We sell toys through shops and online, and want a remote-control humanoid robot for children from six years up.
It will be played with indoors, and will stand on a shop shelf switched off.

1. Volume is 100,000 a year. Aim for a factory cost of US$15, without handset and packing.
2. It fits a display bay 430 mm high, 310 mm wide and 140 mm deep, arms hanging in their display pose. Mass is at most 1 kg.
3. On hard, smooth floors it goes forward and back at 0.15 m/s or more, turns, and looks as if it steps. It stands up without power.
4. On command each arm rises forward from hanging to level in under a second, and stays there without draining the battery. The child can also spread the arms, bend the elbows and turn the head by hand; these poses hold.
5. One arm holds three soft darts and fires one per command, each under 0.08 J.
6. It has lights, and at least 150 seconds of speech and music.
7. It obeys our existing infrared handset (38 kHz carrier) from 8 m indoors.
8. It gives one hour of mixed play. It recharges within 4 hours from our existing 5 V adapter, which has a 3.5 × 1.35 mm barrel plug.
9. Children will force it. Turning an arm by hand must not break its drive, and a foot must take 20 N sideways at the floor and 30 N up or down at the toe.
10. It meets ISO 8124-1, including small parts and projectiles. Our repair desk must be able to change the battery with a screwdriver.

The designer's answer:

**Moving like a walker for fifteen dollars**

The cost aim and the word "steps" pull against each other. A true walker must carry its weight over one foot. With hips 70 mm apart and 855 g as my mass budget, that is 0.855 × 9.81 × 0.035 = 0.29 N m at a joint, six or more times over, plus a balance sensor. Six servos of that strength would take most of the US$15. So the robot drives on wheels hidden in its shoes, and the legs follow. Feet driven together make it slide, driven opposite ways they turn it, and pulsed in turn they make it step.

Each shoe has one 130-size brushed motor. 0.15 m/s on a 26 mm wheel is 110 rpm. Three gear stages of 3:1 would run free at 13,000/27 = 481 rpm, or 0.65 m/s, too fast for a tall toy. Four stages give 81:1 and about 130 rpm under load: π × 0.026 × 130/60 = 0.18 m/s. Rolling drag at a tenth of the weight needs 0.42 N per foot, or 0.005 N m; the drive is rated 0.035 N m. Two tyres share each axle, so they scrub in a turn.

Idle rollers stand 40 mm ahead of the leg's middle and the driven wheels 22 mm behind it. With both arms level, an estimated 170 g moves 95 mm forward, which shifts the centre of mass by 170 × 95/855 = 19 mm, still inside the rollers. Two skids under each sole, 0.6 mm off the floor, catch a lurch. That gap confines the toy to smooth floors.

**Legs that keep the soles flat**

A leg hinged only at the hip would tip its sole by the full 12° of stride. I make each leg a parallelogram instead: the white leg shells in front, turning at hip and ankle, and a black link 16 mm behind those pivots. While the arms hang, the body's weight stands between the two lines and takes up their play; with both arms level it stands ahead of them, and the body tips forward through that play. A see-saw rocker in the pelvis sends one leg back as the other goes forward.

The hip pin is settled by the sideways load: 20 N × 215 mm on a 6 mm pin gives 4,300/21.2 = 203 MPa, which drawn 304 wire carries. A 4 mm pin would see 684 MPa. At the toe, 30 N acts 57.5 mm ahead of the ankle, so the link carries 30 × 57.5/16 = 108 N. That bends the 3 mm ankle pin to about 200 MPa. The 4 mm link pin stands out of the pelvis, 14.3 mm from its face to the link's middle, and sees 108 × 14.3/6.28 = 246 MPa; drawn wire carries both. In compression the ABS link buckles near 130 N, a thin margin; if it bows on test, its 5.4 mm depth has to increase.

The knee bends up to 10° by hand against a rubber ring. The link doesn't bend with it, so the toe tips down by an estimated 4.5°; the child sets it with the robot picked up.

**Arms that stay up and give way**

The launcher arm, straight, weighs an estimated 105 g with its centre about 95 mm out: 0.105 × 9.81 × 0.095 = 0.098 N m. A spur train would let it fall when the current stops. A worm of 30:1, then spur stages of 3:1 and 4:1, makes 360:1. At an assumed 38% efficiency the motor gives 0.098/(360 × 0.38) = 0.7 mN m, about 0.27 A, and the arm turns at some 170°/s. The worm's lead angle is 5.4°, just under the friction angle of greased acetal, so holding needs a test.

When a child forces the arm, a sprung clutch with six conical dogs rides out at about 0.21 N m, before the teeth suffer. The arm homes backward onto a microswitch, and lugs end the swing at -10° and 90°.

Spread and elbow are hand joints: a ribbed silver drum between two cheeks, with one screw through the middle that squeezes an O-ring. I expect 0.15 N m of friction, against about 0.09 N m from the straight launcher arm spread to 70°. The neck has its own O-ring and turns ±30°.

**Three darts from one motor**

Three separate triggers would need three actuators. One small geared motor turns a cam that draws back three sprung strikers in turn; a third of a turn fires one dart. Each spring, at 0.70 N/mm, relaxes from 7.8 to 4.0 mm of compression: ½ × 0.70 × (7.8² − 4.0²) = 16 mJ. An index switch parks the cam. The darts are soft elastomer, 68 mm long; their stems run up the forearm beside the motor.

**Power, boards and leads**

Mixed play takes about 0.6 A, so a 600 mAh lithium polymer cell gives the hour with nothing spare. All motors stalled take an estimated 4.2 A; the cell may give 6 A, and each 130 motor has a resettable fuse. The main board carries the charger, motor bridges and a voice chip with 170 s of sound, cheaper than a larger controller with memory. The infrared receiver sits behind the tinted visor.

Forearm leads run inside two black 4 mm hoses, and ribs 0.8 mm apart pinch the 0.9 mm leads behind each hose end. Foot leads run down through the legs, head leads through the neck. Plugs with the same number of ways share their pin-out, so a swapped plug does no harm.

**What 100,000 a year asks of the shapes**

At this volume every plastic piece we make is injection moulded, and the cost aim says two-plate moulds wherever possible. Shells are ABS, mostly 1.8 mm thick. Head, torso and arms part front and back, with screws from behind; thighs and shins part left and right, with screws from the inner side. Slides remain for the shoes, hip and ankle blocks, pelvis and worm. Red armour is separate ABS panels on cemented pegs or tabs, which saves masking and painting. Lit parts are tinted polycarbonate, and gears are acetal.

Repeats save tools. One compound gear serves ten times per robot, in all four gearboxes. A shoulder or elbow drum is two copies of one half. All 56 tapping screws are 2.6 × 8.

The torso's hip openings and the forearms' elbow openings lean 5° so that the mould halves close without galling. Other limb ends are steeper and will want hardened inserts. Some bosses and short ribs have sharp roots, where cracks would start; they need the other ribs' 0.5 mm radius before the moulds are cut.

**Assembly and repair**

Gearboxes, legs, arms and head are built first. The torso front then lies face down, and legs, arms, head and cell drop in. The back comes on with the main board, and five screws close it. Leads have 60 mm spare, so the back lifts off before anything is unplugged, and the cell lifts out.

**Against the brief**

1. Cost: not costed; parts, moulding and assembly are to be priced before moulds are ordered. Wheels, brushed motors, shared gears and simple moulds serve it.
2. Size: met, at 390 mm high, 120 mm deep and about 275 mm wide over the hoses. Mass: met on the 855 g budget, to be weighed.
3. Speed: met by calculation, 0.18 m/s. Standing: met by calculation. Turning and stepping: to be tested. Lifted, play lets the body pitch by an estimated 0.9°; standing with its arms down, it settles within about 0.2°.
4. Lift: met by calculation, 90° in about 0.5 s. Holding, and the hand-set poses: to be tested.
5. Darts: met for three darts and for energy, since a spring gives each at most 0.016 J; firing one per command is to be tested.
6. Lights and sound: met, 170 s.
7. Handset range through the visor: to be tested.
8. Play: not shown. 0.6 Ah/0.6 A is one hour without reserve, and the cell will age; the current is to be tested, and either it must fall or the cell and its compartment must grow. Charging: 0.6/0.21 = 2.9 h plus the final taper, to be tested.
9. Arm: the clutch is there, its slip torque to be tested. Foot loads: the pins hold by calculation; the link, with its thin margin against buckling, and the moulded joints are to be tested. The weak spot is the rocker: 15 N on each foot, both pushed forward or both back, brings it near acetal's yield. Its 3.6 mm thickness, and the pelvis slot round it, must grow before release.
10. ISO 8124-1: dart length and energy are designed for it. The small-parts cylinder is 65 mm on its diagonal, so only the width of the head would keep a 64 mm dart out. That is too little against choking: a 54 mm stem makes the dart 6 + 8 + 54 = 68 mm long, 3 mm more than the diagonal, and ends over 3 mm clear of the leads beside the cam motor. This and the full standard are to be tested. Battery change: met, five screws.

design.py (build123d, millimetres) builds the pieces and their assembly, and ends with product, the parts list, where each made piece names the folder of its shop programs. Its other words: bodies: what moves as one, the first standing still; joins: how the copies of a body hold; joints: a tree, each at 0 in the pose drawn; stops: copies that meet at the end of a range; loops: pins that close a linkage; couples: gears, screws, belts and cables; followers: pushed along until they touch; rolls: how it runs on the floor; springs: their two ends; cables: drawn only; order: each copy with the way it comes from, and how far; show: about six seconds of the product at work; along: threaded on before the wire is fixed; yearly: how many are made in a year; spec: the ratings, loads, sizes and flows of such a product; drives: what moves each axis; tools: tool points with their payload. Part 1 of 4:

FILE: design.py
"""Remote-control humanoid toy robot, 390 high: moulded shells on a wheeled, linked pair of legs."""

import math
from functools import cache

from build123d import *


# A shell is drawn lying on its seam: X across, Y up the robot, Z out of the mould.

# ---- Moulding and fits
WALL = 1.8
PANEL = 1.2  # red armour panels
RIB = 1.2
DRAFT = 0.8
SHUT_OFF = 5  # the lean of an opening's edge, along which the mould's halves shut on each other
COVE, ROOT = 0.75, 0.5  # radii in the inside corners between walls, and at the roots of ribs
GATE_SINK = 0.6  # of a gate that another piece covers
GAP = 0.1  # a side, between pieces that sit still
PLAY = 0.15  # a side, between pieces that move
RUN = 0.1  # on diameter, in the greased bearings that set a mesh or the legs' linkage
SNUG = 0.02  # a side, round a cemented tenon or a locating spigot
LEAD_IN = 0.3  # at the mouth of a bore
TIGHT = 0.08  # on diameter, where a moulding is pushed on a keyed shaft or lever and is also captive
PIN_TIGHT, HUB_TIGHT, TYRE_TIGHT = 0.02, 0.04, 0.6  # on a pin's plain size, under its knurl: in ABS, in acetal; a tyre on its wheel
PEG = 3  # pegs have GAP of play on diameter, and are cemented
SCREW, PILOT, SCREW_CLEAR = 2.6, 2, 2.8  # tapping screw 2.6 and its holes
SCREW_LONG, PILOT_DEEP = 8, (7.2, 15)
BOSS, WELL, WELL_BOSS = 5.5, 5.4, 8.2
SPIGOT, SEAT = 1, 1.6  # a boss enters its well's foot by SPIGOT; the screw's head bears SEAT further on
BOARD = 1.6
PIN, PIN_EDGE = 2, 0.3  # gear pins and axles
LINE_W, LINE_DEEP = 0.8, 0.5  # moulded panel lines
HOSE = 4
ANCHOR_D, ANCHOR_L, ANCHOR_AT = 6.8, 2.4, -0.3  # the flange of the ring that is fixed on each hose end
ANCHOR_TAIL, ANCHOR_BARB = (6, 4), 3.4  # the ring's tail, and the bore at the barb that bites into the hose
HOSE_CLAMP = -8  # along a hose's seat: the ribs that pinch its leads

# ---- Axes
HEAD_Z = 350
SHOULDER_X, SHOULDER_Z = 80, 289
UPPER_ARM = 59
SPREAD, SPREAD_RANGE = 28, (10, 70)  # upper arm, out from plumb
BEND, BEND_RANGE = 39, (0, 60)  # forearm, in from the upper arm's line
SWING_RANGE = (-10, 90)
NECK_TURN = 30
LEG_X, HIP_Z = 35, 215
KNEE_Y, KNEE_Z = 2, 130  # behind the line from hip to ankle: the weight holds the knee on its stop
ANKLE_Z = 64
STRIDE, KNEE_FLEX = 12, 10
PIVOT_Y, LINK_Y = -8.5, 7.5  # hip and ankle turn ahead of the leg's middle and the link runs behind it, so that the body's weight stands between them

# ---- Head, about its centre
HEAD_R = 36
CHIN, JAW = 32, [(11.4, 0), (11, 16.5), (8, 20), (0, 20.6)]  # the block under the chin: half width, forward
EAR_R, EAR_IN, EAR_OUT = 16.2, 27.8, 41
NECK_R, NECK_BORE, NECK_FLANGE = 9.15, 6.3, 12
NECK_SEAT = (311.5, 315.5)  # heights of the neck's bearing in the torso
NECK_RING = (16, 1.5)  # O-ring
NECK_STOP = (3, 14.5)  # half width and reach of the lug that ends the turn
LEAD, LEAD_CLAMP = 0.9, (-33, 0.8)  # a lead's diameter; height and gap of the ribs that pinch the head's leads
HEAD_SCREWS = [(-18, -20), (18, -20), (0, 31)]
VISOR = [(0, 5.9), (7, 6.6), (14, 7.3), (20, 5.2), (22.6, -0.4), (20, -6), (14, -8.2), (7, -6.8), (0, -5.6)]
MOUTH = [(0, -18), (3.2, -17.6), (6.2, -18.2), (5.5, -21), (3, -23.1), (0, -23.8)]
VISOR_PLATE = [(0, 8.4), (14, 9.2), (22, 6.2), (24.4, -0.6), (21, -9.6), (14, -16), (8.5, -22.4), (0, -25.6)]
VISOR_PEGS = [(-11, -13), (11, -13)]
CREST_R, CREST_FRONT, CREST_REAR = 38, 41, 37.4
BRIM, BRIM_SLOPE = 26, 22  # the crest's lower edge: its height at the seam, and its fall to the brow in degrees
BRIM_BEVEL, BRIM_PARTING = 1.9, 16.3  # the bevel is widest this far ahead of the seam
NAPE_BAND = (15, 0.6)  # half width and height
RIDGE_FRONT = [(0, 12.5, 40), (12, 12, 38.8), (24, 10.5, 34.8), (28.5, 6, 32.2)]  # forward, half width, top
RIDGE_REAR = [(0, 12.5, 40), (10, 12.3, 38.4), (18, 12, 34.4), (24, 11.5, 28.6)]
NAPE = [(0, 48), (20, 46), (25.5, 30), (24.6, 15), (24, 0), (21.5, -11), (12, -15.8), (0, -16.6)]
CREST_PEGS = [(-7, 21), (7, 21)]
SPEAKER_Y, SPEAKER_Z, SPEAKER_D = 4, 27, 28
SOUND_HOLE, SOUND_RINGS = 1.8, (5, 10)
EYE_BOARD, EYE_BOARD_Y, EYE_BOARD_Z = (36, 26), 5, 19
EYE_SCREWS = [(-11, 13.5), (11, 13.5)]
EYE_X, EYE_WIRES_Y = 12, 9

# ---- Torso. Contours that steer its skin: depth, left, right, bottom, top
SHIELD = [(0, 315.5), (10, 315.5), (20, 315.7), (33, 317.6), (45, 314), (52, 302), (54.8, 284), (54.2, 266), (51.3, 250), (45.6, 235), (35.5, 220), (21, 208), (0, 203)]
CHEST = [(0, -55, 55, 203, 317.6), (24, -54, 54, 203.8, 316.6), (33, -47.5, 47.5, 204.5, 310.5), (38, -23, 23, 232, 282), (38.7, -6, 6, 252, 264)]
BACK = [(0, -55, 55, 203, 317.6), (24, -54, 54, 203.8, 316.6), (31.5, -48, 48, 204.5, 315), (33, -32.5, 32.5, 221.5, 296.5), (34, -22, 22, 234, 282)]
PACK = [(16, 44, 238, 311), (40, 40, 239, 308)]  # depth, half width, bottom, top
PACK_PANEL, PACK_SINK = (53, 260, 294), 0.7
COLLAR = [(0, 332), (24, 330), (28.5, 316), (25, 302), (18, 289), (9.5, 280.5), (0, 278)]
COLLAR_DIP, DIP_DEEP = [(0, 304), (22, 308), (27.6, 303), (25, 291), (19, 281.5), (10.5, 275), (0, 273.2)], 0.6  # the sunk border below the collar
YOKE = [(36.4, 320), (36.8, 313), (36.6, 306), (34.4, 299), (31, 291)]  # the line over each shoulder
YOKE_PAD = (30.6, 35.4, 316.2, 318, 6)  # the low rib between that line and the collar: from, to, foot, top, depth
COLLAR_PEGS = [(-11, 296), (11, 296)]
COLLAR_REAR, COLLAR_TAB_X = (28.5, 17), 19  # half width and depth of the strip behind the neck
HIP_NOTCH = (236, 21)  # top, at the seam, and depth of the opening for the hips
TORSO_SCREWS, APRON_SCREW, APRON_MEET = [(-44, 309.5), (44, 309.5), (-47.5, 261), (47.5, 261)], (0, 227), 15
WELL_MOUTH = (4.4, 7, 42)  # the upper screws' wells are opened outward, where the skin would run out in a feather edge: width, floor, heading
JOURNAL_R, JOURNAL = 8.5, (50.4, 55)  # the shoulder's bearing in the torso's side
SWING_LUG = (5.2, 10.9, 3.8)  # half width, reach and thickness of the two lugs that keep an arm in and end its swing
HOSE_AT, HOSE_DROOP, ARM_HOSE_DROOP = (49.9, 245), 22, 32
BUTTON_Z, BEZEL_D, BUTTON_D, DISH_D = 254, 21, 10, 27
BUTTON_FLOOR, BUTTON_TOP, BUTTON_TRAVEL, TACT_H = 35.4, 41.5, 0.25, 5
BUTTON_TIP, BUTTON_SLACK = 32, 0.4  # the button moves this far before it meets the switch
BUTTON_BOARD, BUTTON_SCREW_X, BUTTON_WIRES_Y = (36, 16), 14, -5.6
BUTTON_BOARD_Z = BUTTON_TIP - BUTTON_SLACK - TACT_H - BOARD
SWITCH_Z, SWITCH_TRAVEL, PORT_Z, LAMP_X = 283, 2, 270.5, -20
MAIN_BOARD, MAIN_BOARD_Z, MAIN_BOARD_Y = (60, 48), 274, 31
MAIN_SCREWS = [(x, y) for x in (-26, 26) for y in (-20, 20)]
SWITCH, SWITCH_LEVER, CAP_GRIP = (8.6, 4.4, 4.5), (2, 1.5, 4), 3  # slide switch
# Connectors on the main board's inner side: ways, and place on the board. Those with as many ways have the same pin-out
SOCKETS = {"head": (6, 0, 19.5), "left shoulder": (4, -10.5, 12), "right shoulder": (4, 10.5, 12), "left arm": (3, -9.5, 2.5), "right arm": (5, 9.5, 2.5)}
SOCKETS |= {"left foot": (2, -10.5, -10), "right foot": (2, 10.5, -10), "button": (3, 11.5, -19)}
ARM_WAYS = {1: (0, 1), -1: (1, 2, 3, 4)}  # the ways that the arms' leads take; the spare one keys the plug
CONNECTOR_NAMES = {ways: f"{word}-way connector" for ways, word in enumerate(("Two", "Three", "Four", "Five", "Six"), 2)}
SOCKET_PITCH, SOCKET_H = 2, 8  # JST PH, with its plug
CELL_SOCKET, CELL_PLUG, CELL_PITCH, CELL_PIN_HOLE, CELL_LEAD = (-6, -18), (7.9, 8.5, 16.5), 3.96, 1.7, 1.6  # JST VH with its plug, and AWG 22 leads
CELL, CELL_Y, CELL_Z = (30, 41.5, 5), -8, 237  # lithium polymer cell 503040

# ---- Gears, module 0.5
MODULE, PRESSURE, SHIFT, ADDENDUM, BACKLASH = 0.5, 20, 0.25, 0.9, 0.05
PINION_T, WHEEL_T, CLUTCH_T = 10, 30, 40
WHEEL_W, PINION_W, MOTOR_PINION_W = 2.5, 4.5, 3.7
STAGE = MODULE * (PINION_T + WHEEL_T) / 2
WORM_L, WORM_OFF = 10, 3  # its length, and how far it stands off the motor's face
WORM_R = STAGE - MODULE * (WHEEL_T / 2 - SHIFT)
MOTOR_D, MOTOR_FLATS, MOTOR_L, MOTOR_BOSS, MOTOR_SHAFT, MOTOR_TAG = 20.1, 15.1, 25, 6.1, 9, (6.6, 3)  # 130 size

# ---- Shoulder gearbox, about its output axis; Z = 0 is the worm's plane
GEARBOX_X = 26
GEARBOX = [(8, 13), (20, 6), (20, -24), (12, -29), (12, -53.2)]
CASE_DEEP, LID_DEEP, CASE_WALL = 7.7, 14.3, 1.5
IDLER_AT = (STAGE, -7.4)  # 0.06 inside the nominal centres, against the play of its bearings
WORM_WHEEL_AT = (STAGE, IDLER_AT[1] - STAGE)
WORM_WHEEL_Z, IDLER_Z, CLUTCH_Z = -WHEEL_W / 2, 2, (5.5, 9)
ARM_MOTOR_Y = WORM_WHEEL_AT[1] - 9
GEAR_PIN_L, GEAR_PIN_Z = 16, (-5.5, -2.5)
GEARBOX_SCREWS = [(-13.5, -17), (14, 3)]
SHAFT_D, SHAFT_STEM, SQUARE, SHAFT_END = 8, 6, 5.6, 27
CLUTCH_DOGS, DOG_R, DOG_D, DOG_H = 6, 6.5, 3.2, 0.8
CLUTCH_SPRING = (8.4, 0.9, 8)  # outside, wire, fitted length
SPRING_SEAT = CLUTCH_Z[0] - CLUTCH_SPRING[2]
CLUTCH_COLLAR = (9, 5, 1.5)  # the spring's seat and the shaft's inner journal: diameter, length, and depth of its socket
HOME_CAM, HOME_LOBE = 8.8, 10.4
HOME_SWITCH, HOME_SWITCH_X, HOME_SWITCH_Y, HOME_TAGS = (6.5, 13.3, 5.3), -11.2, -1.5, (-4, 0, 4)
HOME_PLUNGER, HOME_TRAVEL = 2.2, 1.4  # how far it stands out, and how far the lobe presses it: it switches at 0.8 and ends at 2.1

# ---- Arms. Rows: along the limb, from, to, height, fullness (0.55 an ellipse, 1 nearly square), slant
SHOULDER_DRUM, ELBOW_DRUM, DRUM_HALF = 18.6, 16.8, 12
DRUM_GROOVES, GROOVE_PITCH, GROOVE_DEEP = 5, 4, 2
DRUM_CONE, DRUM_END = 4, 3  # a drum's ends: their cone in degrees, and their thickness, on which the stop keys bear
PIVOT_R, KEY_R, KEY_HALF = 4.35, 6.9, 15
PIVOT_MEET = 7  # the cheeks' pivots meet this far ahead of the seam
FRICTION_RING, RING_SQUEEZE = (15, 2), 0.4  # O-ring
CHEEK_Z = 12.8
SHOULDER_CHEEK, ELBOW_CHEEK = (19.4, 12.2), (17.9, 11)  # radius, rise
SHOULDER_NECK = 10.3
SLEEVE = [(-38.5, -15.8, 15.8, 18, 0.85, 0), (-30, -15.6, 15.6, 18.4, 0.85, 0), (-18, -15.2, 15.2, 18.4, 0.83, 0), (-5, -14, 14, 17.5, 0.8, 0)]
SLEEVE_SCREW = (0, -28.5)
CUFF = [(0, -33.5), (7, -32.5), (13, -30), (22, -30.5), (24, -44), (0, -47)]
ELBOW_NECK, TENON, ELBOW_TENON = 11, 1.7, (-36.1, 10, 14.3, 2.2)  # the tenon: its foot, half width, reach and thickness
CAP = [(0, 27), (16, 23), (25, 12), (19.5, 6.5), (13, 0.5), (8, -7.5), (0, -11)]
CAP_PEGS = [(-8, 10.5), (8, 10.5)]
FOREARM = [(-56, -14.5, 15, 16, 0.7, -0.3), (-46, -16.3, 17, 18.5, 0.72, -0.2), (-34, -17, 17, 19.5, 0.75, -0.08), (-22, -16.8, 15.3, 19, 0.78, 0), (-17.4, -16.3, 14.3, 18.5, 0.78, 0)]
GUARD = [(24, -21), (12, -22.5), (1, -26), (-7, -31), (-9.8, -39), (-5.5, -47.5), (4, -53), (14, -56.5), (25, -58), (29, -40)]
GUARD_BOSS, BRIDGE = (13, 8.4, 1.2), (10, 13.5, 5.8)  # the oval round the hose: half length, half width, height; the blend to the elbow's cheek: half widths, height
GUARD_PEGS = [(7, -30), (6, -46)]
FOREARM_SCREW, FOREARM_HOSE = (-1, -38.5), (17.9, -38)
WRIST, WRIST_TILT = 56, 16.7
HAND = [(-27, 1, 8, 6, 0.6, 0), (-24.5, -4, 11.5, 9.5, 0.65, 0), (-18, -9.5, 13.5, 12, 0.72, 0), (-10, -12, 13.4, 12.8, 0.75, 0), (-0.3, -11.7, 11.7, 12.5, 0.75, 0)]
GRIP = [(-0.5, -10), (3.4, -13.5), (3.6, -19.5), (0.5, -25), (-4, -31), (-12, -27), (-7.5, -19.5), (-4.6, -13.5)]
HAND_NECK, HAND_FLANGE = 7, WALL + 0.35
HAND_PEGS = [(-8.9, -6), (10, -13)]
LAUNCHER = [(-68.5, -22.5, 22.5, 21, 0.62, 0), (-58, -25, 25, 23, 0.64, 0), (-44, -26, 26, 24, 0.66, 0), (-31, -24.5, 24.5, 23, 0.66, 0), (-23, -22, 22, 21, 0.68, 0), (-19, -17, 17, 18.5, 0.7, 0)]
LAUNCHER_NECK = [(-25, -18.4, 18.4, 18.8, 0.76, 0), (FOREARM[-1][0], -16.6, 16.6, 17.8, 0.78, 0)]
LAUNCHER_FIN = [(-19, -38.5), (-30.5, -44.5), (-30.5, -59), (-19, -67.5)]
SNOUT = (-78, 18.6, 19.6)  # the launcher's collar: its end and its radii
LAUNCHER_SCREWS = [(-21.5, -63), (21.5, -63)]
LAUNCHER_HOSE, LAUNCHER_LAMP = (31.5, -38), (21.4, -53)
MUZZLE_D, MUZZLE_Y = 31, -89
DARTS, DART_R, DART_HEAD, DART_SHAFT, BARREL_D = 3, 9, (6.5, 6), (4.8, 8), 5.1
DART_STEM = (2.9, 54)  # the dart is then longer than the small-parts cylinder's diagonal
DART_TIGHT = 0.3  # on diameter, on the soft lip that keeps a dart in its barrel
DART_FLIGHT = 64  # it has left the barrel by then
CAM_FLOOR, CAM_R, CAM_DISC, CAM_LIFT, CAM_DROP = -69, 6.1, 2.4, 2.8, 1
CAM_ANGLES = (-1, -74, -80, -110)  # degrees from a parked striker: the ramp's foot, the cliff, the end of the notch, the land
CAM_LAND = CAM_FLOOR + 0.3 + CAM_DISC
STRIKER_D, STRIKER_TOP, STRIKER_BLADE = 5.25, 3.3, (1.4, 5, 14.4)  # the blade: its thickness, and its ends from the cam's axis
STRIKER_SPRING = (4.8, 0.45, 11)
PLATE_Y = CAM_LAND + STRIKER_TOP + STRIKER_SPRING[2]
PLATE_R, PLATE_POST_R = 15.5, 11.3
INDEX_R, INDEX_BUMP = 3.5, (0.6, 0.8)  # three bumps under the cam press the index switch when it is parked: top and height
INDEX_SWITCH, INDEX_OFF, INDEX_PLUNGER = (6.5, 3, 4.5), 2.25, 0.3  # its body, the plunger's place on it, and how far that stands out when pressed
GEAR_MOTOR, GEAR_MOTOR_SHAFT, GEAR_MOTOR_SCREW = (10, 12, 24), (3, 2.5, 10), 4.5  # N20

# ---- Legs. Rows as for the arms, with heights above the floor; X runs from front to back
PELVIS, PELVIS_Z, LEDGE = (20.7, 20.8), (201.5, 221.8), (15, 3)
HIP_PIN, HIP_PIN_HALF, PELVIS_PIN_EDGE = 6, 44, 0.5
LINK_PIN, LINK_PIN_HALF, CLIP_X, PIN_SEAT = 4, 45.5, 43.3, 4  # it also ends the stride and carries the clips; the thickness of the walls that bear on the pins
CLIP_GROOVE = (3.2, 0.7)  # for DIN 6799 3.2
ROCKER_Y, ROCKER_ARM, ROCKER_BALL, ROCKER_T, ROCKER_PIN = 14, 23, 5, 3.6, (3, 11)  # a see-saw behind the link pin
ROCKER = [(0, 3.2), (20.5, 1.55), (22, 1.4), (22, -1.4), (20.5, -1.6), (15, -3.6), (0, -6.5)]
HIP_R, HIP_DEEP, HIP_FLAT, HIP_NECK, HIP_TENON = 16, (17, 14), 14, (11.5, 12), 196.9
HIP_WEBS, HIP_FORK = (1.2, 2.2), (6.5, 17.8)  # inner and outer web; half height and reach of the fork for the rocker
LINK_W, LINK_T, LINK_EYE = 11, 5.4, 1.8  # the eye: its wall
THIGH = [(145.5, -16, 16.5, 17.5, 0.85, 0), (155, -17.8, 18, 19.6, 0.82, 0), (168, -20, 20, 22, 0.78, 0), (182, -21.5, 21.5, 23, 0.75, 0), (194, -20.3, 20.5, 22, 0.76, 0), (201, -17.2, 18.5, 19.3, 0.8, 0)]
THIGH_CUFF = [(145.2, -16.5, 17, 18, 0.85, 0), (149.5, -17.4, 17.8, 19.1, 0.84, 0)]
THIGH_PAD = [(0, 197), (8, 193.5), (11.5, 183), (9.5, 170), (5, 162.5), (0, 160)]
THIGH_PLATE = [(0, 200), (7, 199.4), (13, 198), (18, 197.2), (19.4, 192), (17.8, 184), (13.4, 173), (7, 165.4), (0, 163)]
THIGH_CREASES = [[(0, 200.2), (9, 199.6), (15.6, 198.4), (16.8, 192), (14.4, 184), (8.5, 176), (0, 172.4)], [(0, 199.4), (6, 199), (11.4, 197.6), (11.6, 193), (7.5, 185), (4, 180.6), (0, 179)]]  # two shields, one on the other, on its back
THIGH_PEGS = (192, 172)
THIGH_SCREWS = [(0, 180), (0, 156)]
KNEE_R, KNEE_HALF, KNEE_TONGUE, KNEE_TENON = 15.2, 13, (11, 9), 147.9
SHIN = [(48, -19, 19, 21.2, 0.95, 0), (64, -19.5, 19.5, 21.2, 0.95, 0), (80, -18.3, 17.8, 19.6, 0.92, 0), (98, -17.5, 16.3, 18.3, 0.9, 0), (116, -18, 17.6, 19.4, 0.92, 0), (130, -18.5, 18.3, 20.6, 0.95, 0), (143, -18, 18, 20.8, 0.95, 0)]
SHIN_SIDE = [(-28, 137), (-21, 138), (-15, 138), (-11, 136), (-6, 138.8), (2, 140.5), (10, 138), (14.2, 130), (14.4, 122), (16.5, 116), (21, 114.5), (28, 113), (32, 92), (28, 70), (21, 68.5), (16.5, 67), (13.8, 60), (8, 52.4), (0, 50), (-8, 52.4), (-13.8, 60), (-16.5, 67.4), (-21, 69), (-28, 70), (-34, 100)]
SHIN_FRONT = [(0, 87), (5.5, 87.7), (9, 92), (12.5, 110), (15.5, 127), (18, 137), (19, 145)]  # what the red panel leaves bare: half width, height
SHIN_ARCH = [(0, 82), (7, 80.5), (13, 76), (17, 69), (18.5, 60)]
CALF_ARCH = [(0, 88), (6, 87.6), (9, 84), (14, 73), (17.5, 62)]
SHIN_SCREWS, SHIN_LINE = [(0, 99), (0, 82)], 121
ANKLE_R, ANKLE_HALF, ANKLE_TOP = 15.8, 14, 75
ANKLE_STUD_R, ANKLE_PIN, ANKLE_PIN_L = 3, 3, 28
KNEE_PEGS = [(9.4, -9.8), (-9.4, 9.8)]
PEDESTAL_OFF, PEDESTAL_DEEP, PEDESTAL_SCREW = 3, (16, 23.5), (13.5, 38.6)
PEDESTAL_ARCH, PEDESTAL_NOTCH = -3, (12, 19)  # on its front, from the leg's middle
HEEL_LUG = 19.9  # the rear face of the shoe's third lug
FRONT_LUG, LUG_T = -4.8, 3.8  # the rear face of its two front lugs, and a lug's thickness
PEDESTAL = [(22, 33, 41.5, 0), (20.4, 41, 44, 1.8), (21.2, 43.5, 46.5, 1)]  # half width, bottom, top, set back

# ---- Feet. The left one; X is measured from the robot's middle
SHOE = [(9, -47), (48, -66), (90.5, -45), (90.5, 32), (50, 54), (9, 43)]
SHOE_Z, SHOE_CORNER, SHOE_EYE = (6, 33), 7, (15.5, 10, 4.4)  # the eye in the inner corner of the toe: x, height, diameter
INSTEP = [(2, -18, 110, -79, 76), (14, -9.5, 100, -67, 64.5), (21.5, -4, 91.5, -53.5, 52.5), (29, 5.5, 80, -34.5, 44), (33, 12, 64, -21, 28)]
TOE_GROOVES, HEEL_LINE = (32, 66), [(20, 37), (32, 41), (37, 37.5), (58, 37.5), (64, 40.5), (78, 33)]
TOE_LINE, HEEL_EYE = [(32, -41.5), (49, -39.5), (66, -41.5)], 19
SIDE_LINES = [[(77, 34), (83.5, 25), (85.6, 8), (85.6, -15), (84.4, -32), (82, -43)], [(21, 38), (15, 32), (13, 18), (13, -15), (13.6, -30), (16, -42)]]
INSTEP_FLUTES, FLUTE_PITCH, FLUTE_ROWS = 9, 2.6, (-29, 29.5)  # a bowed row ahead of the ankle block, and one behind it
SOLE_Z, SOLE_T, SOLE_BEVEL = 3.2, 1.6, 2.4
WHEEL_D, HUB_D, TREAD, WHEEL_X, AXLE_Y = 26, 21, 6, (12, 68), 22
ROLLER_D, ROLLER_X, ROLLER_Y = 16, (24, 62), -40
AXLE_END = 1.6  # the axles are stepped: a wheel stops on the shoulder, and the gears pass over its knurl
FOOT_MOTOR_X, FOOT_GEAR_X, FOOT_STEP = 46.5, 49, 3.55
FOOT_BOX, FOOT_BOX_DEEP = (19.8, 66.2, -9.8, 32), 8.2
COVER_SCREWS, SOLE_SCREWS = [(42, -13), (42, 35.2)], [(20, -24), (78, -24), (58, 42)]
SHOE_RIB_Z, LEAD_HOLE = 26, 8  # the hole passes the foot lead's plug
SKIDS, SKID_Z = [(50, -59), (46, 47)], 0.6


# ---------------------------------------------------------------- Forms that many pieces share


def tan(degrees):
    return math.tan(math.radians(degrees))


def polar(r, degrees):
    return r * math.cos(math.radians(degrees)), r * math.sin(math.radians(degrees))


def both_sides(half):
    """A whole outline from its right half."""
    return half + [(-x, y) for x, y in half[::-1] if x]


def post(x, y, z0, z1, d, draft=DRAFT):
    """A round boss or hole, d across at z0, that widens toward z1."""
    foot = Plane((x, y, z0), x_dir=(0.6, 0.8, 0), z_dir=(0, 0, z1 - z0))
    high = abs(z1 - z0)
    return Solid.make_cone(d / 2, d / 2 + high * tan(draft), high, foot) if draft else Solid.make_cylinder(d / 2, high, foot)


def rod(start, end, d):
    """A plain cylinder between two points."""
    way = Vector(end) - Vector(start)
    return Solid.make_cylinder(d / 2, way.length, Plane(start, z_dir=way))


def core_pin(tip, mouth, d, tail=40, draft=0):
    """A bore from tip to mouth with a lead-in; what forms it runs on beyond the mouth."""
    way = Vector(mouth) - Vector(tip)
    r, deep = d / 2, way.length
    return Plane(tip, z_dir=way) * turned([(0, 0), (r - deep * tan(draft), 0), (r, deep - LEAD_IN), (r + LEAD_IN + 0.2, deep + 0.2), (r + LEAD_IN + 0.2, deep + tail), (0, deep + tail)])


def block(foot, head):
    """The flat-sided solid between two polygons."""
    sides = [[foot[k - 1], foot[k], head[k], head[k - 1]] for k in range(len(foot))]
    return Solid(Shell([Face(Wire.make_polygon(corners)) for corners in (foot, head, *sides)]))


def bar(x0, x1, y0, y1, z0, z1, draft=DRAFT):
    """A rib or pocket with these sizes at z0, that widens toward z1."""
    out = abs(z1 - z0) * tan(draft)
    (x0, x1), (y0, y1) = sorted((x0, x1)), sorted((y0, y1))
    return block(*([(x0 - e, y0 - e, z), (x1 + e, y0 - e, z), (x1 + e, y1 + e, z), (x0 - e, y1 + e, z)] for z, e in ((z0, 0), (z1, out))))


def widened(points, by):
    """A closed outline moved outward."""
    turn = math.copysign(1, sum(a[0] * b[1] - a[1] * b[0] for a, b in zip(points, points[1:] + points[:1])))
    ways = [(Vector(c) - Vector(b)).normalized() + (Vector(b) - Vector(a)).normalized() for a, b, c in zip(points[-1:] + points, points, points[1:] + points[:1])]
    return [(x + turn * by * w.Y / w.length, y - turn * by * w.X / w.length) for (x, y), w in zip(points, ways)]


def contour(points, z, like):
    """A smooth closed curve at height z, paced like the outline that it comes from."""
    run = [0]
    for a, b in zip(like, like[1:] + like[:1]):
        run.append(run[-1] + math.dist(a, b))
    return Wire(Edge.make_spline([(x, y, z) for x, y in points], periodic=True, parameters=run))


def prism(points, z0, z1, grow=0.0, draft=-1.0):
    """A smooth outline drawn from z0 to z1, that widens by draft on the way."""
    return Solid.make_loft([contour(widened(points, by), z, points) for z, by in ((z0, grow), (z1, grow + abs(z1 - z0) * tan(draft)))], ruled=True)


def slab(corners, z0, z1, grow=0.0, draft=-DRAFT):
    """A straight-sided outline drawn from z0 to z1, that widens by draft on the way."""
    rims = []
    for z, by in ((z0, grow), (z1, grow + abs(z1 - z0) * tan(draft))):
        mitres = [by / math.sin((Vector(a) - Vector(b)).get_angle(Vector(c) - Vector(b)) * math.pi / 360) for a, b, c in zip(corners[-1:] + corners, corners, corners[1:] + corners[:1])]
        rims.append([(*widened(corners, m)[k], z) for k, m in enumerate(mitres)])
    return block(*rims)


def rounded(solid, radius, seam=0.0):
    """A box or pocket with its edges rounded, but for those on its seam."""
    return solid.fillet(radius, [edge for edge in solid.edges() if abs(edge.center().Z - seam) > GAP])


def corners(room):
    """The sharp ridges of a hollow: the inside corners of the piece that it is cut from."""
    first, found = {}, []
    for face in room.faces():
        for edge in face.edges():
            other = first.setdefault(edge, face)
            if other is not face and face.normal_at(edge @ 0.5).cross(other.normal_at(edge @ 0.5)).dot(edge % 0.5) > 0.3:
                found.append(edge)
    return found


def score(points, wide, z0, z1):
    """A narrow cut along a smooth line, that widens toward z1."""
    spots, rims = [Vector(point) for point in points], []
    ways = [(b - a).normalized() for a, b in zip(spots[:1] + spots, spots[1:] + spots[-1:])]
    for z, half in ((z0, wide / 2), (z1, wide / 2 + abs(z1 - z0) * tan(DRAFT))):
        line = [spots[0] - ways[0] * half, *spots[1:-1], spots[-1] + ways[-1] * half]
        left, right = ([spot + Vector(-s * half * along.Y, s * half * along.X, z) for spot, along in zip(line, ways)] for s in (1, -1))
        rims.append(Wire([Edge.make_spline(left), Edge.make_line(left[-1], right[-1]), Edge.make_spline(right[::-1]), Edge.make_line(right[0], left[0])]))
    return Solid.make_loft(rims, ruled=True)


def eased(rows, count=14):
    """Rows at even steps, on curves that pass through the given ones and never overshoot them."""
    steps = [math.hypot(b[0] - a[0], max(abs(v - u) for u, v in zip(a[1:], b[1:]))) for a, b in zip(rows, rows[1:])]
    rates = [[(v - u) / h for u, v in zip(a, b)] for a, b, h in zip(rows, rows[1:], steps)]
    slopes = [rates[0], *([2 * p * q / (p + q) if p * q > 0 else 0 for p, q in zip(a, b)] for a, b in zip(rates, rates[1:])), rates[-1]]
    out = []
    for i in range(count):
        s, k = i * sum(steps) / (count - 1), 0
        while k < len(steps) - 1 and s > steps[k]:
            s, k = s - steps[k], k + 1
        t, h = s / steps[k], steps[k]
        out.append([(1 + 2 * t) * (1 - t) ** 2 * a + t * (1 - t) ** 2 * h * p + t * t * (3 - 2 * t) * b + t * t * (t - 1) * h * q for a, b, p, q in zip(rows[k], rows[k + 1], slopes[k], slopes[k + 1])])
    return out


def limb(rows, grow=0.0, ends=(0, 0), base=0.0):
    """Half a limb, lofted along Y through arches that stand on Z = base. grow moves its skin out, ends lengthen it."""
    rows, arches = eased(rows, 10), []
    first, last = rows[0][0], rows[-1][0]
    for k, (y, x0, x1, high, full, slant) in enumerate(rows):
        before, after = rows[max(k - 1, 0)], rows[min(k + 1, len(rows) - 1)]
        x0, x1, high = (v + way * grow * min(math.hypot(1, (after[i] - before[i]) / (after[0] - before[0])), 1.5) for i, v, way in ((1, x0, -1), (2, x1, 1), (3, high, 1)))
        share = (y - first) / (last - first)
        y += ends[1] * share - ends[0] * (1 - share)
        mid, half, lean = (x0 + x1) / 2, (x1 - x0) / 2, full * high * tan(1.5)
        poles = [(x0 + base * tan(1.5), base), (x0 + lean, full * high), (mid - full * (half - lean), high), (mid + full * (half - lean), high), (x1 - lean, full * high), (x1 - base * tan(1.5), base)]
        poles = [Vector(x, y + slant * x + (1 - 2 * share) * z * tan(1.5), z) for x, z in poles]
        arches.append(Wire([Edge.make_bspline(poles, [0, 0, 0, 0, 0.5, 0.5, 1, 1, 1, 1], 3), Edge.make_line(poles[-1], poles[0])]))
    return Solid.make_loft(arches)


def dome(outline, rows, grow=0.0, base=0.0):
    """A cushion, lofted along Z through one outline, stretched to boxes that the rows steer. grow moves its skin out."""
    (left, right), (low, high) = ((min(v), max(v)) for v in zip(*outline))
    first, last, contours = rows[0], rows[-1], []
    for t in (k / 13 for k in range(14)):
        z, *box = (sum(math.comb(len(rows) - 1, i) * t**i * (1 - t) ** (len(rows) - 1 - i) * v for i, v in enumerate(column)) for column in zip(*rows))
        share = (z - first[0]) / (last[0] - first[0])
        x0, x1, y0, y1 = (v + way * grow * (0.3 + 0.7 * (v - top) / (foot - top)) for v, foot, top, way in zip(box, first[1:], last[1:], (-1, 1, -1, 1)))
        points = [(x0 + (x - left) * (x1 - x0) / (right - left), y0 + (y - low) * (y1 - y0) / (high - low)) for x, y in outline]
        contours.append(contour(points, z + grow * share + base * (1 - share), outline))
    return Solid.make_loft(contours)


def spheroid(radius, rise, z=0.0):
    """Half a flattened or drawn-out ball that stands on height z."""
    with BuildPart() as part:
        with BuildSketch(Plane.XZ):
            with Locations((0, z)):
                Circle(radius) if radius == rise else Ellipse(radius, rise)
                Rectangle(radius + 1, rise + 1, align=Align.MIN, mode=Mode.INTERSECT)
        revolve(axis=Axis.Z)
    return part.part.rotate(Axis.Z, -97)


def turned(profile, axis=Axis.Z, arc=360):
    """A profile of (radius, along) points turned about an axis; half a turn about X or Y lies above the seam."""
    place = {"Z": lambda r, a: (r, 0, a), "X": lambda r, a: (a, r, 0), "Y": lambda r, a: (-r, a, 0)}["XYZ"[tuple(axis.direction).index(1)]]
    return Solid.revolve(Face(Wire.make_polygon([place(*p) for p in profile])), arc, axis)


def roof(solid, x, y):
    """The height of a solid's top over a point."""
    return max((point.Z for point, _ in solid.find_intersection_points(Axis((x, y, -60), (0, 0, 1)))), default=0)


def bosses(points, rear, meet=0.0, top=45):
    """Screw bosses of a front half, or the bodies of the wells that face them in a rear half."""
    return [post(x, y, meet, top, WELL_BOSS if rear else BOSS) for x, y in points]


def spigots(points, meet=0.0):
    """What stands proud of each boss and locates the halves."""
    return [post(x, y, meet - SPIGOT, meet, BOSS - 1.2, 0) for x, y in points]


def pilot(x, y, z0, z1):
    """A tapered hole for a tapping screw, open at z0."""
    return post(x, y, z0, z1, PILOT + 0.08, -DRAFT)


def pilots(points, room, start=-SPIGOT):
    """Pilot holes, cored to the wall's level where a core pin can reach so far."""
    floors = [min(roof(room, x + u, y + v) for u, v in ((1, 0), (-1, 0), (0, 1), (0, -1))) for x, y in points]
    return [pilot(x, y, start, start + min(max(floor - start, PILOT_DEEP[0]), PILOT_DEEP[1])) for (x, y), floor in zip(points, floors)]


def wells(points, meet=0.0, top=45):
    """For each screw of a rear half: the spigot's recess, the clearance hole and the well for head and driver."""
    recess, seat, far = (BOSS - 1.2) / 2 + GAP, meet + SPIGOT + SEAT, WELL / 2 + (top - meet) * tan(DRAFT)
    profile = [(0, meet - 1), (recess, meet - 1), (recess, meet + SPIGOT + GAP), (SCREW_CLEAR / 2, meet + SPIGOT + GAP), (SCREW_CLEAR / 2, seat), (WELL / 2, seat), (far, top), (0, top)]
    return [Pos(x, y) * Rot(0, 0, 53) * turned(profile) for x, y in points]


def screw_holes(points, rear, room):
    return wells(points) if rear else pilots(points, room)


def mortise(x0, x1, y0, y1, z0, top=45):
    """A frame of ribs that takes a tenon of these sizes."""
    return bar(x0 - RIB, x1 + RIB, y0 - RIB, y1 + RIB, z0, top, 0.6) - bar(x0, x1, y0, y1, z0, z0 + min(top - z0, 25), -0.6)


def tenon_seat(corners, z0, top=26):
    """A frame of ribs that follows a drafted tenon's outline, so that the tenon can't rock."""
    return slab(corners, z0, top, SNUG + RIB, 0.6) - slab(corners, z0, z0 + 6, SNUG + 0.02, -0.6)


def dowel_bosses(points, top):
    return [post(x, y, 0, top, PEG + 1.4) for x, y in points]


def dowels(points, holes):
    """Pegs that locate two cemented halves, or the holes for them."""
    return [post(x, y, 0, 2.8, PEG - 0.6, 0) if holes else post(x, y, -2.4, 0, PEG - 0.6 - GAP, 0) for x, y in points]


def panel(over, under, outline, pegs):
    """An armour panel between two skins, cut to an outline, with the pegs that hold it on the shell below."""
    with BuildPart() as part:
        add(over)
        add(outline, mode=Mode.INTERSECT)
        add(under.cut(*[post(x, y, roof(under, x, y) - 3.4, 60, PEG - GAP, 0) for x, y in pegs]), mode=Mode.SUBTRACT)
    return part.part


def peg_holes(points, skin):
    return [post(x, y, roof(skin, x, y) - 6, 60, PEG, 0) for x, y in points]


def hose_seat(place, root=1.2):
    """The nipple on a seam where a hose goes in, and the hollow in it that traps the hose's ring."""
    bore, tail, ring, end = HOSE / 2 + GAP, ANCHOR_TAIL[0] / 2 + GAP, ANCHOR_D / 2 + GAP, ANCHOR_AT + ANCHOR_L + GAP
    nipple = turned([(0, -root), (5.1, -root), (4.5, end + 0.3), (3.4, end + 1.2), (0, end + 1.6)], Axis.X, 180)
    hollow = turned([(0, -root - 2.8), (tail, -root - 2.8), (tail, ANCHOR_AT - 0.15), (ring, ANCHOR_AT - GAP), (ring, end), (bore, end + 0.1), (bore, 6), (0, 6)], Axis.X)
    return place * nipple, place * Rot(-90, 0, 0) * hollow


def lead_clamp(place):
    """The rib behind a hose's seat; with its twin in the other half it pinches the leads, so that their solder takes no pull."""
    return place * bar(HOSE_CLAMP, HOSE_CLAMP + RIB, -3, 3, LEAD_CLAMP[1] / 2, 35, 0.55)


def other_hand(piece):
    """The same piece for the robot's other side."""
    with BuildPart() as part:
        add(piece)
        mirror(about=Plane.YZ, mode=Mode.REPLACE)
    return part.part


# Where a shell's X, Y and Z lie on the robot
FRONT = Plane.XZ.location
REAR = Rot(0, 0, 180) * FRONT
SIDE = {1: Plane.YZ.location, -1: Rot(0, 0, 180) * Plane.YZ.location}
HEAD = Pos(0, 0, HEAD_Z)
ARM = {s: Pos(s * SHOULDER_X, 0, SHOULDER_Z) * Rot(0, -s * SPREAD, 0) for s in (1, -1)}
ELBOW = {s: ARM[s] * Pos(0, 0, -UPPER_ARM) for s in (1, -1)}
FORE = {s: ELBOW[s] * Rot(0, s * BEND, 0) for s in (1, -1)}
LEG = {s: Pos(s * LEG_X, 0, 0) for s in (1, -1)}
AT_WRIST = Pos(0, -WRIST) * Rot(0, 0, -WRIST_TILT)


# ---------------------------------------------------------------- Head


def skull(rear):
    """One half of the head with its neck, its seats for the ears and its screw bosses."""
    inner = HEAD_R - WALL
    seat_low, seat_high = (z - HEAD_Z for z in NECK_SEAT)
    ring, groove = (seat_low + seat_high) / 2, NECK_RING[0] / 2
    chin, floor = (-math.sqrt(HEAD_R**2 - CHIN**2), -CHIN), (-math.sqrt(inner**2 - (CHIN - WALL) ** 2), WALL - CHIN)
    with BuildPart() as hollow:
        with BuildSketch():
            with BuildLine():
                ThreePointArc((0, inner), (-inner, 0), floor)
                Polyline(floor, (-NECK_BORE, -CHIN + 0.8), (-NECK_BORE, -HEAD_R - 10), (0, -HEAD_R - 10), (0, inner))
            make_face()
        revolve(axis=Axis.Y, revolution_arc=180)
        ball = hollow.part
        add(bosses(HEAD_SCREWS, rear), mode=Mode.SUBTRACT)
        add(bar(-2, 2, HEAD_SCREWS[2][1] + 1.5, HEAD_R, 0, 20), mode=Mode.SUBTRACT)  # ties the top boss to the wall
        add(bar(-7, 7, LEAD_CLAMP[0], LEAD_CLAMP[0] + RIB, LEAD_CLAMP[1] / 2, 8), mode=Mode.SUBTRACT)  # pinches the leads, so that their solder takes no twist
        add([bar(s * (EAR_IN - 0.35 - RIB), s * (EAR_IN - 0.35), -6, 6, EAR_R - 3, 30) for s in (1, -1)], mode=Mode.SUBTRACT)  # behind the ears
        if rear:
            rim = SPEAKER_D / 2
            seat = [(rim + GAP, SPEAKER_Z - 2), (rim + 1.4, SPEAKER_Z - 2), (rim + 1.6, 40), (rim - 1.7, 40), (rim - 1.5, SPEAKER_Z), (rim + GAP, SPEAKER_Z)]
            add(Pos(0, SPEAKER_Y) * turned(seat), mode=Mode.SUBTRACT)
            fillet(hollow.edges(Select.NEW), ROOT)
        else:
            add([post(x, y, EYE_BOARD_Z + BOARD, 40, BOSS) for x, y in EYE_SCREWS], mode=Mode.SUBTRACT)
            add([post(x, y, roof(ball, x, y) - 4.5, 40, PEG - GAP, 0) for x, y in VISOR_PEGS], mode=Mode.SUBTRACT)
    with BuildPart() as part:
        with BuildSketch():
            with BuildLine():
                ThreePointArc((0, HEAD_R), (-HEAD_R, 0), chin)
                neck = [(NECK_R, seat_high + PANEL + 0.25), (NECK_R, ring + 1.1), (groove, ring + 0.9), (groove, ring - 0.9), (NECK_R, ring - 1.1)]
                flange = [(NECK_R, seat_low - 0.2), (NECK_FLANGE, seat_low - 0.5), (NECK_FLANGE, seat_low - 1.8), (0, seat_low - 3)]
                Polyline(chin, *[(-r, y) for r, y in neck + flange], (0, HEAD_R))
            make_face()
        revolve(axis=Axis.Y, revolution_arc=180)
        if rear:
            add(bar(-NECK_STOP[0], NECK_STOP[0], seat_low - 1.75, seat_low - 0.55, NECK_R, NECK_STOP[1], 0))  # the lug that ends the turn
        else:
            jaw = both_sides(JAW)
            add(block([(x, z * tan(DRAFT) - CHIN - 1, z) for x, z in jaw], [(x, 5 - CHIN, z) for x, z in jaw]))
        add(hollow, mode=Mode.SUBTRACT)
        add([rod((s * (EAR_IN + 0.5), 0, 0), (s * EAR_OUT, 0, 0), 2 * (EAR_R + GAP)) for s in (1, -1)], mode=Mode.SUBTRACT)
        if not rear:
            add(spigots(HEAD_SCREWS))
            add(pilots(EYE_SCREWS, ball, EYE_BOARD_Z), mode=Mode.SUBTRACT)
        add(screw_holes(HEAD_SCREWS, rear, ball) + [post(x, y, 18, 45, PEG, 0) for x, y in CREST_PEGS], mode=Mode.SUBTRACT)
    return part.part


def sound_holes():
    """The star of holes behind the speaker."""
    spots = [(0, 0)] + [polar(r, a) for r in SOUND_RINGS for a in range(0, 360, 45)]
    return [post(x, SPEAKER_Y + y, SPEAKER_Z, 45, SOUND_HOLE, 0) for x, y in spots]


def make_face_shell():
    with BuildPart() as part:
        add(skull(rear=False))
        add([prism(both_sides(outline), 22, 40, 0.25) for outline in (VISOR, MOUTH)], mode=Mode.SUBTRACT)
    return part.part


def make_head_back():
    with BuildPart() as part:
        add(skull(rear=True))
        add(sound_holes(), mode=Mode.SUBTRACT)
        add(bar(-8, 8, HEAD_R - GATE_SINK, HEAD_R + 1, -1, 8), mode=Mode.SUBTRACT)  # a flat for the gate, under the nape
    return part.part


def make_visor():
    """Eyes and mouth stand out from one plate that lies behind the face."""
    under = HEAD_R - WALL - GAP
    with BuildPart() as part:
        add(spheroid(under, under) & prism(both_sides(VISOR_PLATE), 10, 40, 0.5))
        add([spheroid(r, r) & prism(both_sides(outline), 22, 40, 0.1) for outline, r in ((VISOR, HEAD_R + 0.4), (MOUTH, HEAD_R - 0.2))])
        add(spheroid(under - PANEL, under - PANEL), mode=Mode.SUBTRACT)
        add(spheroid(HEAD_R - 1.1, HEAD_R - 1.1) & prism(both_sides(VISOR), 22, 40, -1.4), mode=Mode.SUBTRACT)
        add([post(x, y, 10, 40, PEG, 0) for x, y in VISOR_PEGS], mode=Mode.SUBTRACT)
    return part.part


def ridge(rows, inset=0.0):
    """The comb along the top of the crest."""
    sections = [[(s * (half + spread - inset), y, z - (inset if k == len(rows) - 1 else 0)) for s, spread, y in ((-1, 4, top - 12), (1, 4, top - 12), (1, 0, top - inset), (-1, 0, top - inset))] for k, (z, half, top) in enumerate(rows)]
    return Solid.make_loft([Wire.make_polygon(corners) for corners in sections])


def crest_pegs():
    return [post(x, y, 24.2, 45, PEG - 0.3) for x, y in CREST_PEGS]


def make_crest():
    """The red cap from the brow to the seam, cored from the seam's side."""
    scalp = HEAD_R + GAP
    pegs = crest_pegs()
    lining = [(0, 42), (14, 40), (22, 30), (21.5, 22), (15, 15.5), (0, 12.2)]
    with BuildPart() as hollow:
        add(spheroid(CREST_R - 1.5, CREST_FRONT - 1.7) & prism(both_sides(lining), 0, 42))
        add(ridge(RIDGE_FRONT[:3], 1.5))
        add(spheroid(scalp, scalp))
        add(pegs, mode=Mode.SUBTRACT)
    with BuildPart() as part:
        add(spheroid(CREST_R, CREST_FRONT).rotate(Axis.Z, 7))
        split(bisect_by=Plane((0, BRIM, 0), z_dir=(0, 1, tan(BRIM_SLOPE))), keep=Keep.TOP)
        chamfer(part.edges().sort_by(Axis.Z)[-1], BRIM_BEVEL)
        add(ridge(RIDGE_FRONT))
        add(hollow, mode=Mode.SUBTRACT)
    return part.part


def make_nape():
    """The red panel down the back of the head."""
    scalp, (half, proud) = HEAD_R + GAP, NAPE_BAND
    with BuildPart() as part:
        add(spheroid(CREST_R, CREST_REAR))
        add(spheroid(CREST_R + proud, CREST_REAR + proud) & bar(-half, half, -45, 45, -1, 45, -1))
        add(ridge(RIDGE_REAR))
        add(prism(both_sides(NAPE), -1, 45, 0.4), mode=Mode.INTERSECT)
        add(spheroid(scalp, scalp).cut(*crest_pegs()), mode=Mode.SUBTRACT)
        add(sound_holes() + [post(*HEAD_SCREWS[2], 8, 45, WELL + 0.4)], mode=Mode.SUBTRACT)
    return part.part


def make_ear():
    """Z runs out from the head's middle. The flange is trapped behind the seam."""
    with BuildPart() as part:
        with BuildSketch(Plane.XZ):
            with BuildLine():
                Polyline((EAR_R - 1.6, 32), (EAR_R - 1.4, EAR_IN), (EAR_R + 1.2, EAR_IN), (EAR_R + 1.2, EAR_IN + 1.3), (EAR_R, EAR_IN + 1.3), (EAR_R - 0.1, 33.2), (EAR_R - 1, 33.6))
                TangentArc((0, EAR_OUT), (EAR_R - 1, 33.6), tangent=(1, 0))
                Line((0, EAR_OUT), (0, EAR_OUT - WALL))
                TangentArc((0, EAR_OUT - WALL), (EAR_R - 1.6, 32), tangent=(1, 0))
            make_face()
            with Locations((8, EAR_OUT - 1.6), (12, EAR_OUT - 4.1)):  # two rings in the lens
                RegularPolygon(0.7, 3, rotation=-100, mode=Mode.SUBTRACT)
        revolve(axis=Axis.Z)
    return part.part


def bare_board(size, holes):
    with BuildPart() as part:
        with BuildSketch():
            RectangleRounded(*size, 2)
            with Locations(*holes):
                Circle(SCREW_CLEAR / 2, mode=Mode.SUBTRACT)
        extrude(amount=BOARD)
    return part.part


def make_eye_board():
    return bare_board(EYE_BOARD, [(x, y - EYE_BOARD_Y) for x, y in EYE_SCREWS])


# ---------------------------------------------------------------- Torso


@cache
def torso_skin(rear, grow=0.0):
    return dome(both_sides(SHIELD), BACK if rear else CHEST, grow, base=-1 if grow < 0 else 0)


def hose_places():
    """The hoses' seats on a torso half, for its +X side and its -X side."""
    return [Pos(HOSE_AT[0], HOSE_AT[1]) * Rot(0, 0, -HOSE_DROOP), Pos(-HOSE_AT[0], HOSE_AT[1]) * Rot(0, 0, 180 + HOSE_DROOP)]

def cell_box(rear):
    """One half of the closed compartment round the cell. The front half holds two thirds of it; both mouths have a lead-in."""
    half, low, high = CELL[0] / 2 + 0.45, CELL_Z - 0.6, CELL_Z + CELL[2] + 0.6
    end = CELL[1] / 2 + (CELL_Y if rear else -CELL_Y) + 0.5
    with BuildPart() as room:
        add(bar(-half, half, low, high, 0, 40, -0.55))
        fillet([edge for edge in room.edges() if 1 < edge.center().Z < 39], COVE)
        with BuildSketch():
            with Locations((0, (low + high) / 2)):
                RectangleRounded(2 * half + 1, high - low + 1, COVE + 0.5)
        extrude(amount=2, taper=18)
        add([bar(s * 8, s * (8 + RIB), low - 1, high + 1, end, 45, 0.5) for s in (1, -1)], mode=Mode.SUBTRACT)  # the end stops
        fillet([edge for edge in corners(room) if end + 1 < edge.center().Z < 39], COVE)
        if rear:
            add(bar(-3, 3, high - 1, high + 4, 40, -1, 0.55))  # the leads leave at the top
    with BuildPart() as part:
        add(bar(-half - RIB, half + RIB, low - RIB, high + RIB, 0, 39, 0.55))
        fillet([edge for edge in part.edges() if 1 < edge.center().Z < 38], COVE + RIB)
        add(room, mode=Mode.SUBTRACT)
    return part.part


def swing_stop(s, rear):
    """The key beside a shoulder's bearing: one lug of the drum meets its tip, the other its flank."""
    (half, reach, thick), up = SWING_LUG, -1 if rear else 1
    key = bar(s * (JOURNAL[0] - thick + 0.5), s * (JOURNAL[0] + 1), up * (half - 0.03), up * (half + 3.5), 4, 30, 0.55)
    return Pos(0, SHOULDER_Z) * (key - Rot(up * (-SWING_RANGE[0] - 0.55), 0, 0) * bar(-60, 60, -20, 20, -10, half + SNUG, 0))


def torso_room(rear):
    """The room in a half, less the crossed ribs that cradle the gearboxes and the seats for pelvis and cell."""
    cradle = [(y, SHOULDER_Z + z) for y, z in GEARBOX]
    with BuildPart() as room:
        add([torso_skin(rear, -WALL)] + ([pack(WALL)] if rear else []))
        for s in (1, -1):
            gearbox = block(*([(s * x, z, y) for y, z in [(0, cradle[0][1]), *cradle, (0, cradle[-1][1])]] for x in (20, 45)))
            notch = bar(s * (GEARBOX_X - CASE_DEEP - CASE_WALL - GAP), s * (GEARBOX_X + LID_DEEP + CASE_WALL + GAP), 260, 290, 10, GEARBOX[1][0] + GAP, 0)
            add([bar(s * 33.4, s * 34.6, 252, 304, 9.5, 45, 0.5) - gearbox, bar(s * (34 if rear else 14), s * 58, 277, 277 + RIB, GEARBOX[1][0] - 2.6, 45, 0.5) - notch], mode=Mode.SUBTRACT)
        fillet([edge for edge in corners(room) if edge.center().Z > GEARBOX[1][0] and edge.length > 2 * WALL], ROOT)
        add(mortise(-LEDGE[0] - GAP, LEDGE[0] + GAP, PELVIS_Z[1] - WALL - GAP, PELVIS_Z[1] + GAP, HIP_NOTCH[1], 35), mode=Mode.SUBTRACT)
        fillet(room.edges(Select.NEW), ROOT)
        add(cell_box(rear), mode=Mode.SUBTRACT)
        fillet([edge for edge in room.edges(Select.NEW) if not rear or edge.center().Y < CELL_Z], ROOT)  # behind, its upper side stands in the pack
    return room.part


def torso_ribs(rear):
    """What both halves carry inside: bearings for neck and shoulders, bosses, and clamps for the leads."""
    ribs = [bar(-13, 13, NECK_SEAT[0], 325, 0, 30)] + bosses(TORSO_SCREWS, rear) + bosses([APRON_SCREW], rear, -APRON_MEET if rear else APRON_MEET)
    for s in (1, -1):
        ribs.append(bar(s * JOURNAL[0], s * 60, SHOULDER_Z - 12, SHOULDER_Z + 12, 0, 30))
        ribs.append(swing_stop(s, rear))
        ribs += [bar(s * (abs(x) + 1.5), s * 58, y - 1.5 - rear, y + 1.5 + rear, 0, 30) for x, y in TORSO_SCREWS[::2]]  # tie the bosses to the wall
    ribs.append(bar(-2, 2, PELVIS_Z[1] + 0.8, CELL_Z - 1 if rear else APRON_SCREW[1], HIP_NOTCH[1], 39))  # and the apron's to the seats beside it
    return ribs + [lead_clamp(place) for place in hose_places()]


def torso_openings():
    """The hips' opening, and the half holes for neck, shoulders and hoses."""
    hips = [bar(s * 18.5, s * 70, 190, HIP_NOTCH[0], -1, HIP_NOTCH[1], -SHUT_OFF) for s in (1, -1)] + [bar(-22, 22, 190, 216, -1, HIP_NOTCH[1], -1)]
    shoulders = [rod((s * 46.5, SHOULDER_Z, 0), (s * 60, SHOULDER_Z, 0), 2 * (JOURNAL_R + PLAY)) for s in (1, -1)]
    return hips + shoulders + [rod((0, 305, 0), (0, 325, 0), 2 * (NECK_R + PLAY))] + [hose_seat(place)[1] for place in hose_places()]


def yoke_lines(rear):
    """Behind the seam they end at the pack."""
    line = YOKE[:1] + [(YOKE[1][0], PACK[0][3] + 3)] if rear else YOKE
    return [score([(s * x, y) for x, y in line], LINE_W, -1, 42) - torso_skin(rear, -LINE_DEEP) for s in (1, -1)]


def yoke_pads():
    near, far, foot, top, deep = YOKE_PAD
    return [bar(s * near, s * far, foot, top, 0, deep, -1.5) for s in (1, -1)]


def make_torso_front():
    skin, room = torso_skin(False), torso_skin(False, -WALL)
    board_screws = [(s * BUTTON_SCREW_X, BUTTON_Z) for s in (1, -1)]
    with BuildPart() as hollow:
        add(torso_room(False))
        add(torso_ribs(False), mode=Mode.SUBTRACT)
        add([post(0, BUTTON_Z, BUTTON_FLOOR - WALL, 42, DISH_D - 4, 40)] + [post(x, y, BUTTON_BOARD_Z + BOARD, 45, BOSS) for x, y in board_screws], mode=Mode.SUBTRACT)
    with BuildPart() as border:
        add(prism(both_sides(COLLAR_DIP), 25, 42, 0, 3))
        add([prism(both_sides(COLLAR), 24, 43), torso_skin(False, -DIP_DEEP)], mode=Mode.SUBTRACT)
    with BuildPart() as part:
        add(skin)
        add([border.part, *yoke_lines(False)], mode=Mode.SUBTRACT)
        add(yoke_pads() + [hose_seat(place)[0] for place in hose_places()])
        add(hollow, mode=Mode.SUBTRACT)
        add(torso_openings(), mode=Mode.SUBTRACT)
        add(spigots(TORSO_SCREWS) + spigots([APRON_SCREW], APRON_MEET))
        add(pilots(TORSO_SCREWS, room) + pilots([APRON_SCREW], room, APRON_MEET - SPIGOT) + pilots(board_screws, room, BUTTON_BOARD_Z), mode=Mode.SUBTRACT)
        add([post(0, BUTTON_Z, BUTTON_FLOOR, 42, BEZEL_D + 0.6, 45), post(0, BUTTON_Z, 30, 42, BUTTON_D + 4, 0)] + peg_holes(COLLAR_PEGS, skin), mode=Mode.SUBTRACT)
    return part.part


def pack(inset=0.0):
    """The raised pack on the back."""
    with BuildPart() as part:
        for k, (z, half, low, high) in enumerate(PACK):
            with BuildSketch(Plane.XY.offset(z - inset * k)):
                with Locations((0, (low + high) / 2)):
                    RectangleRounded(2 * (half - inset), high - low - 2 * inset, 6 - inset)
        loft(ruled=True)
        fillet(part.faces().sort_by(Axis.Z)[-1].edges(), 3 - inset)
    return part.part


def make_torso_back():
    """Seen from behind, so that X runs to the robot's right."""
    top, (wide, low, high), (mouth, sill, heading) = PACK[1][0], PACK_PANEL, WELL_MOUTH
    board_screws = [(x, MAIN_BOARD_Z + y) for x, y in MAIN_SCREWS]
    stop_x = polar(math.hypot(*NECK_STOP), 90 - NECK_TURN - math.degrees(math.atan2(*NECK_STOP)))[0]
    with BuildPart() as hollow:
        add(torso_room(True))
        add(torso_ribs(True), mode=Mode.SUBTRACT)
        add([post(x, y, MAIN_BOARD_Y, 45, BOSS) for x, y in board_screws], mode=Mode.SUBTRACT)
        add([bar(s * (stop_x + 0.03), s * (stop_x + 2), NECK_SEAT[0] - 2.4, 320, 9.6, 30, 0.5) for s in (1, -1)], mode=Mode.SUBTRACT)  # the neck's stops
    with BuildPart() as part:
        add(torso_skin(True))
        add(pack())
        fillet(part.edges(Select.NEW), COVE)
        add(yoke_lines(True), mode=Mode.SUBTRACT)
        add(yoke_pads() + [hose_seat(place)[0] for place in hose_places()])
        add(hollow, mode=Mode.SUBTRACT)
        add(torso_openings(), mode=Mode.SUBTRACT)
        add(post(*APRON_SCREW, -APRON_MEET, 0.5, WELL_BOSS))
        add(wells(TORSO_SCREWS) + wells([APRON_SCREW], -APRON_MEET) + [pilot(x, y, MAIN_BOARD_Y, top - 1.6) for x, y in board_screws], mode=Mode.SUBTRACT)
        add([Pos(x, y) * Rot(0, 0, -math.copysign(heading, x)) * bar(-mouth / 2, mouth / 2, 0, WELL, sill, top) for x, y in TORSO_SCREWS[:2]], mode=Mode.SUBTRACT)
        with BuildSketch(Plane.XY.offset(top)):
            with Locations((0, (low + high) / 2)):
                RectangleRounded(wide, high - low, 2.5)
        extrude(amount=-PACK_SINK, taper=45, mode=Mode.SUBTRACT)
        with BuildSketch(Plane.XY.offset(top)):
            with Locations((0, SWITCH_Z)):
                RectangleRounded(9 + SWITCH_TRAVEL, 7, 0.6)
            with Locations((0, PORT_Z)):
                Circle(2.6)
            with Locations((-LAMP_X, PORT_Z)):
                Circle(1.9)
        extrude(amount=-3, mode=Mode.SUBTRACT)
        add([bar(s * COLLAR_TAB_X - 2.05, s * COLLAR_TAB_X + 2.05, 305, 325, -1, 1.45, 0) for s in (1, -1)], mode=Mode.SUBTRACT)
    return part.part


def make_collar():
    with BuildPart() as part:
        add(panel(torso_skin(False, GAP + PANEL), torso_skin(False, GAP), prism(both_sides(COLLAR), -1, 45, 0.5), COLLAR_PEGS))
        add(rod((0, 305, 0), (0, 325, 0), 2 * (NECK_R + 0.3)), mode=Mode.SUBTRACT)
    return part.part


def make_rear_collar():
    """The strip behind the neck; its two tabs go down into the seam."""
    half, deep = COLLAR_REAR
    tabs = [bar(s * COLLAR_TAB_X - 2, s * COLLAR_TAB_X + 2, 313.2, 325, -1, 1.4, 0) for s in (1, -1)]
    with BuildPart() as part:
        with BuildSketch(Plane.XZ.offset(-305)):
            Ellipse(half, deep)
        extrude(amount=-20)
        add(torso_skin(True, GAP + PANEL), mode=Mode.INTERSECT)
        add(torso_skin(True, GAP).cut(*tabs), mode=Mode.SUBTRACT)
        add(rod((0, 305, 0), (0, 325, 0), 2 * (NECK_R + 0.3)), mode=Mode.SUBTRACT)
    return part.part


def make_bezel():
    bore, spigot, rim = BUTTON_D / 2 + PLAY, (BUTTON_D + 4 - GAP) / 2, BEZEL_D / 2
    with BuildPart() as part:
        with BuildSketch(Plane.XZ):
            with BuildLine():
                Polyline((bore + 0.9, 4.2), (bore + 0.06, 4.2), (bore, -WALL), (spigot - 0.3, -WALL), (spigot, 0.3 - WALL), (spigot, 0), (rim, 0), (rim - 0.1, 1.2))
                RadiusArc((rim - 0.1, 1.2), (bore + 0.9, 4.2), -8)
            make_face()
        revolve(axis=Axis.Z)
    return part.part


def make_button():
    """Z = 0 is the tip that presses the switch."""
    r, top = BUTTON_D / 2, BUTTON_TOP - BUTTON_TIP
    flange = BUTTON_FLOOR - WALL - BUTTON_TIP
    inside = [(0, 0), (1.3, 0), (1.4, top - 2), (r - 1.6, top - 2), (r - 1.5, 0.4)]
    outside = [(r + 1.3, 0.4), (r + 1.3, flange), (r, flange), (r - 0.1, top - 0.8), (r - 0.8, top - 0.2)]
    rings = [(3.6, top - 0.1), (3.3, top - 0.6), (2.7, top - 0.6), (2.4, top), (0, top)]
    with BuildPart() as part:
        with BuildSketch(Plane.XZ):
            Polygon(*inside, *outside, *rings, align=None)
        revolve(axis=Axis.Z)
    return part.part
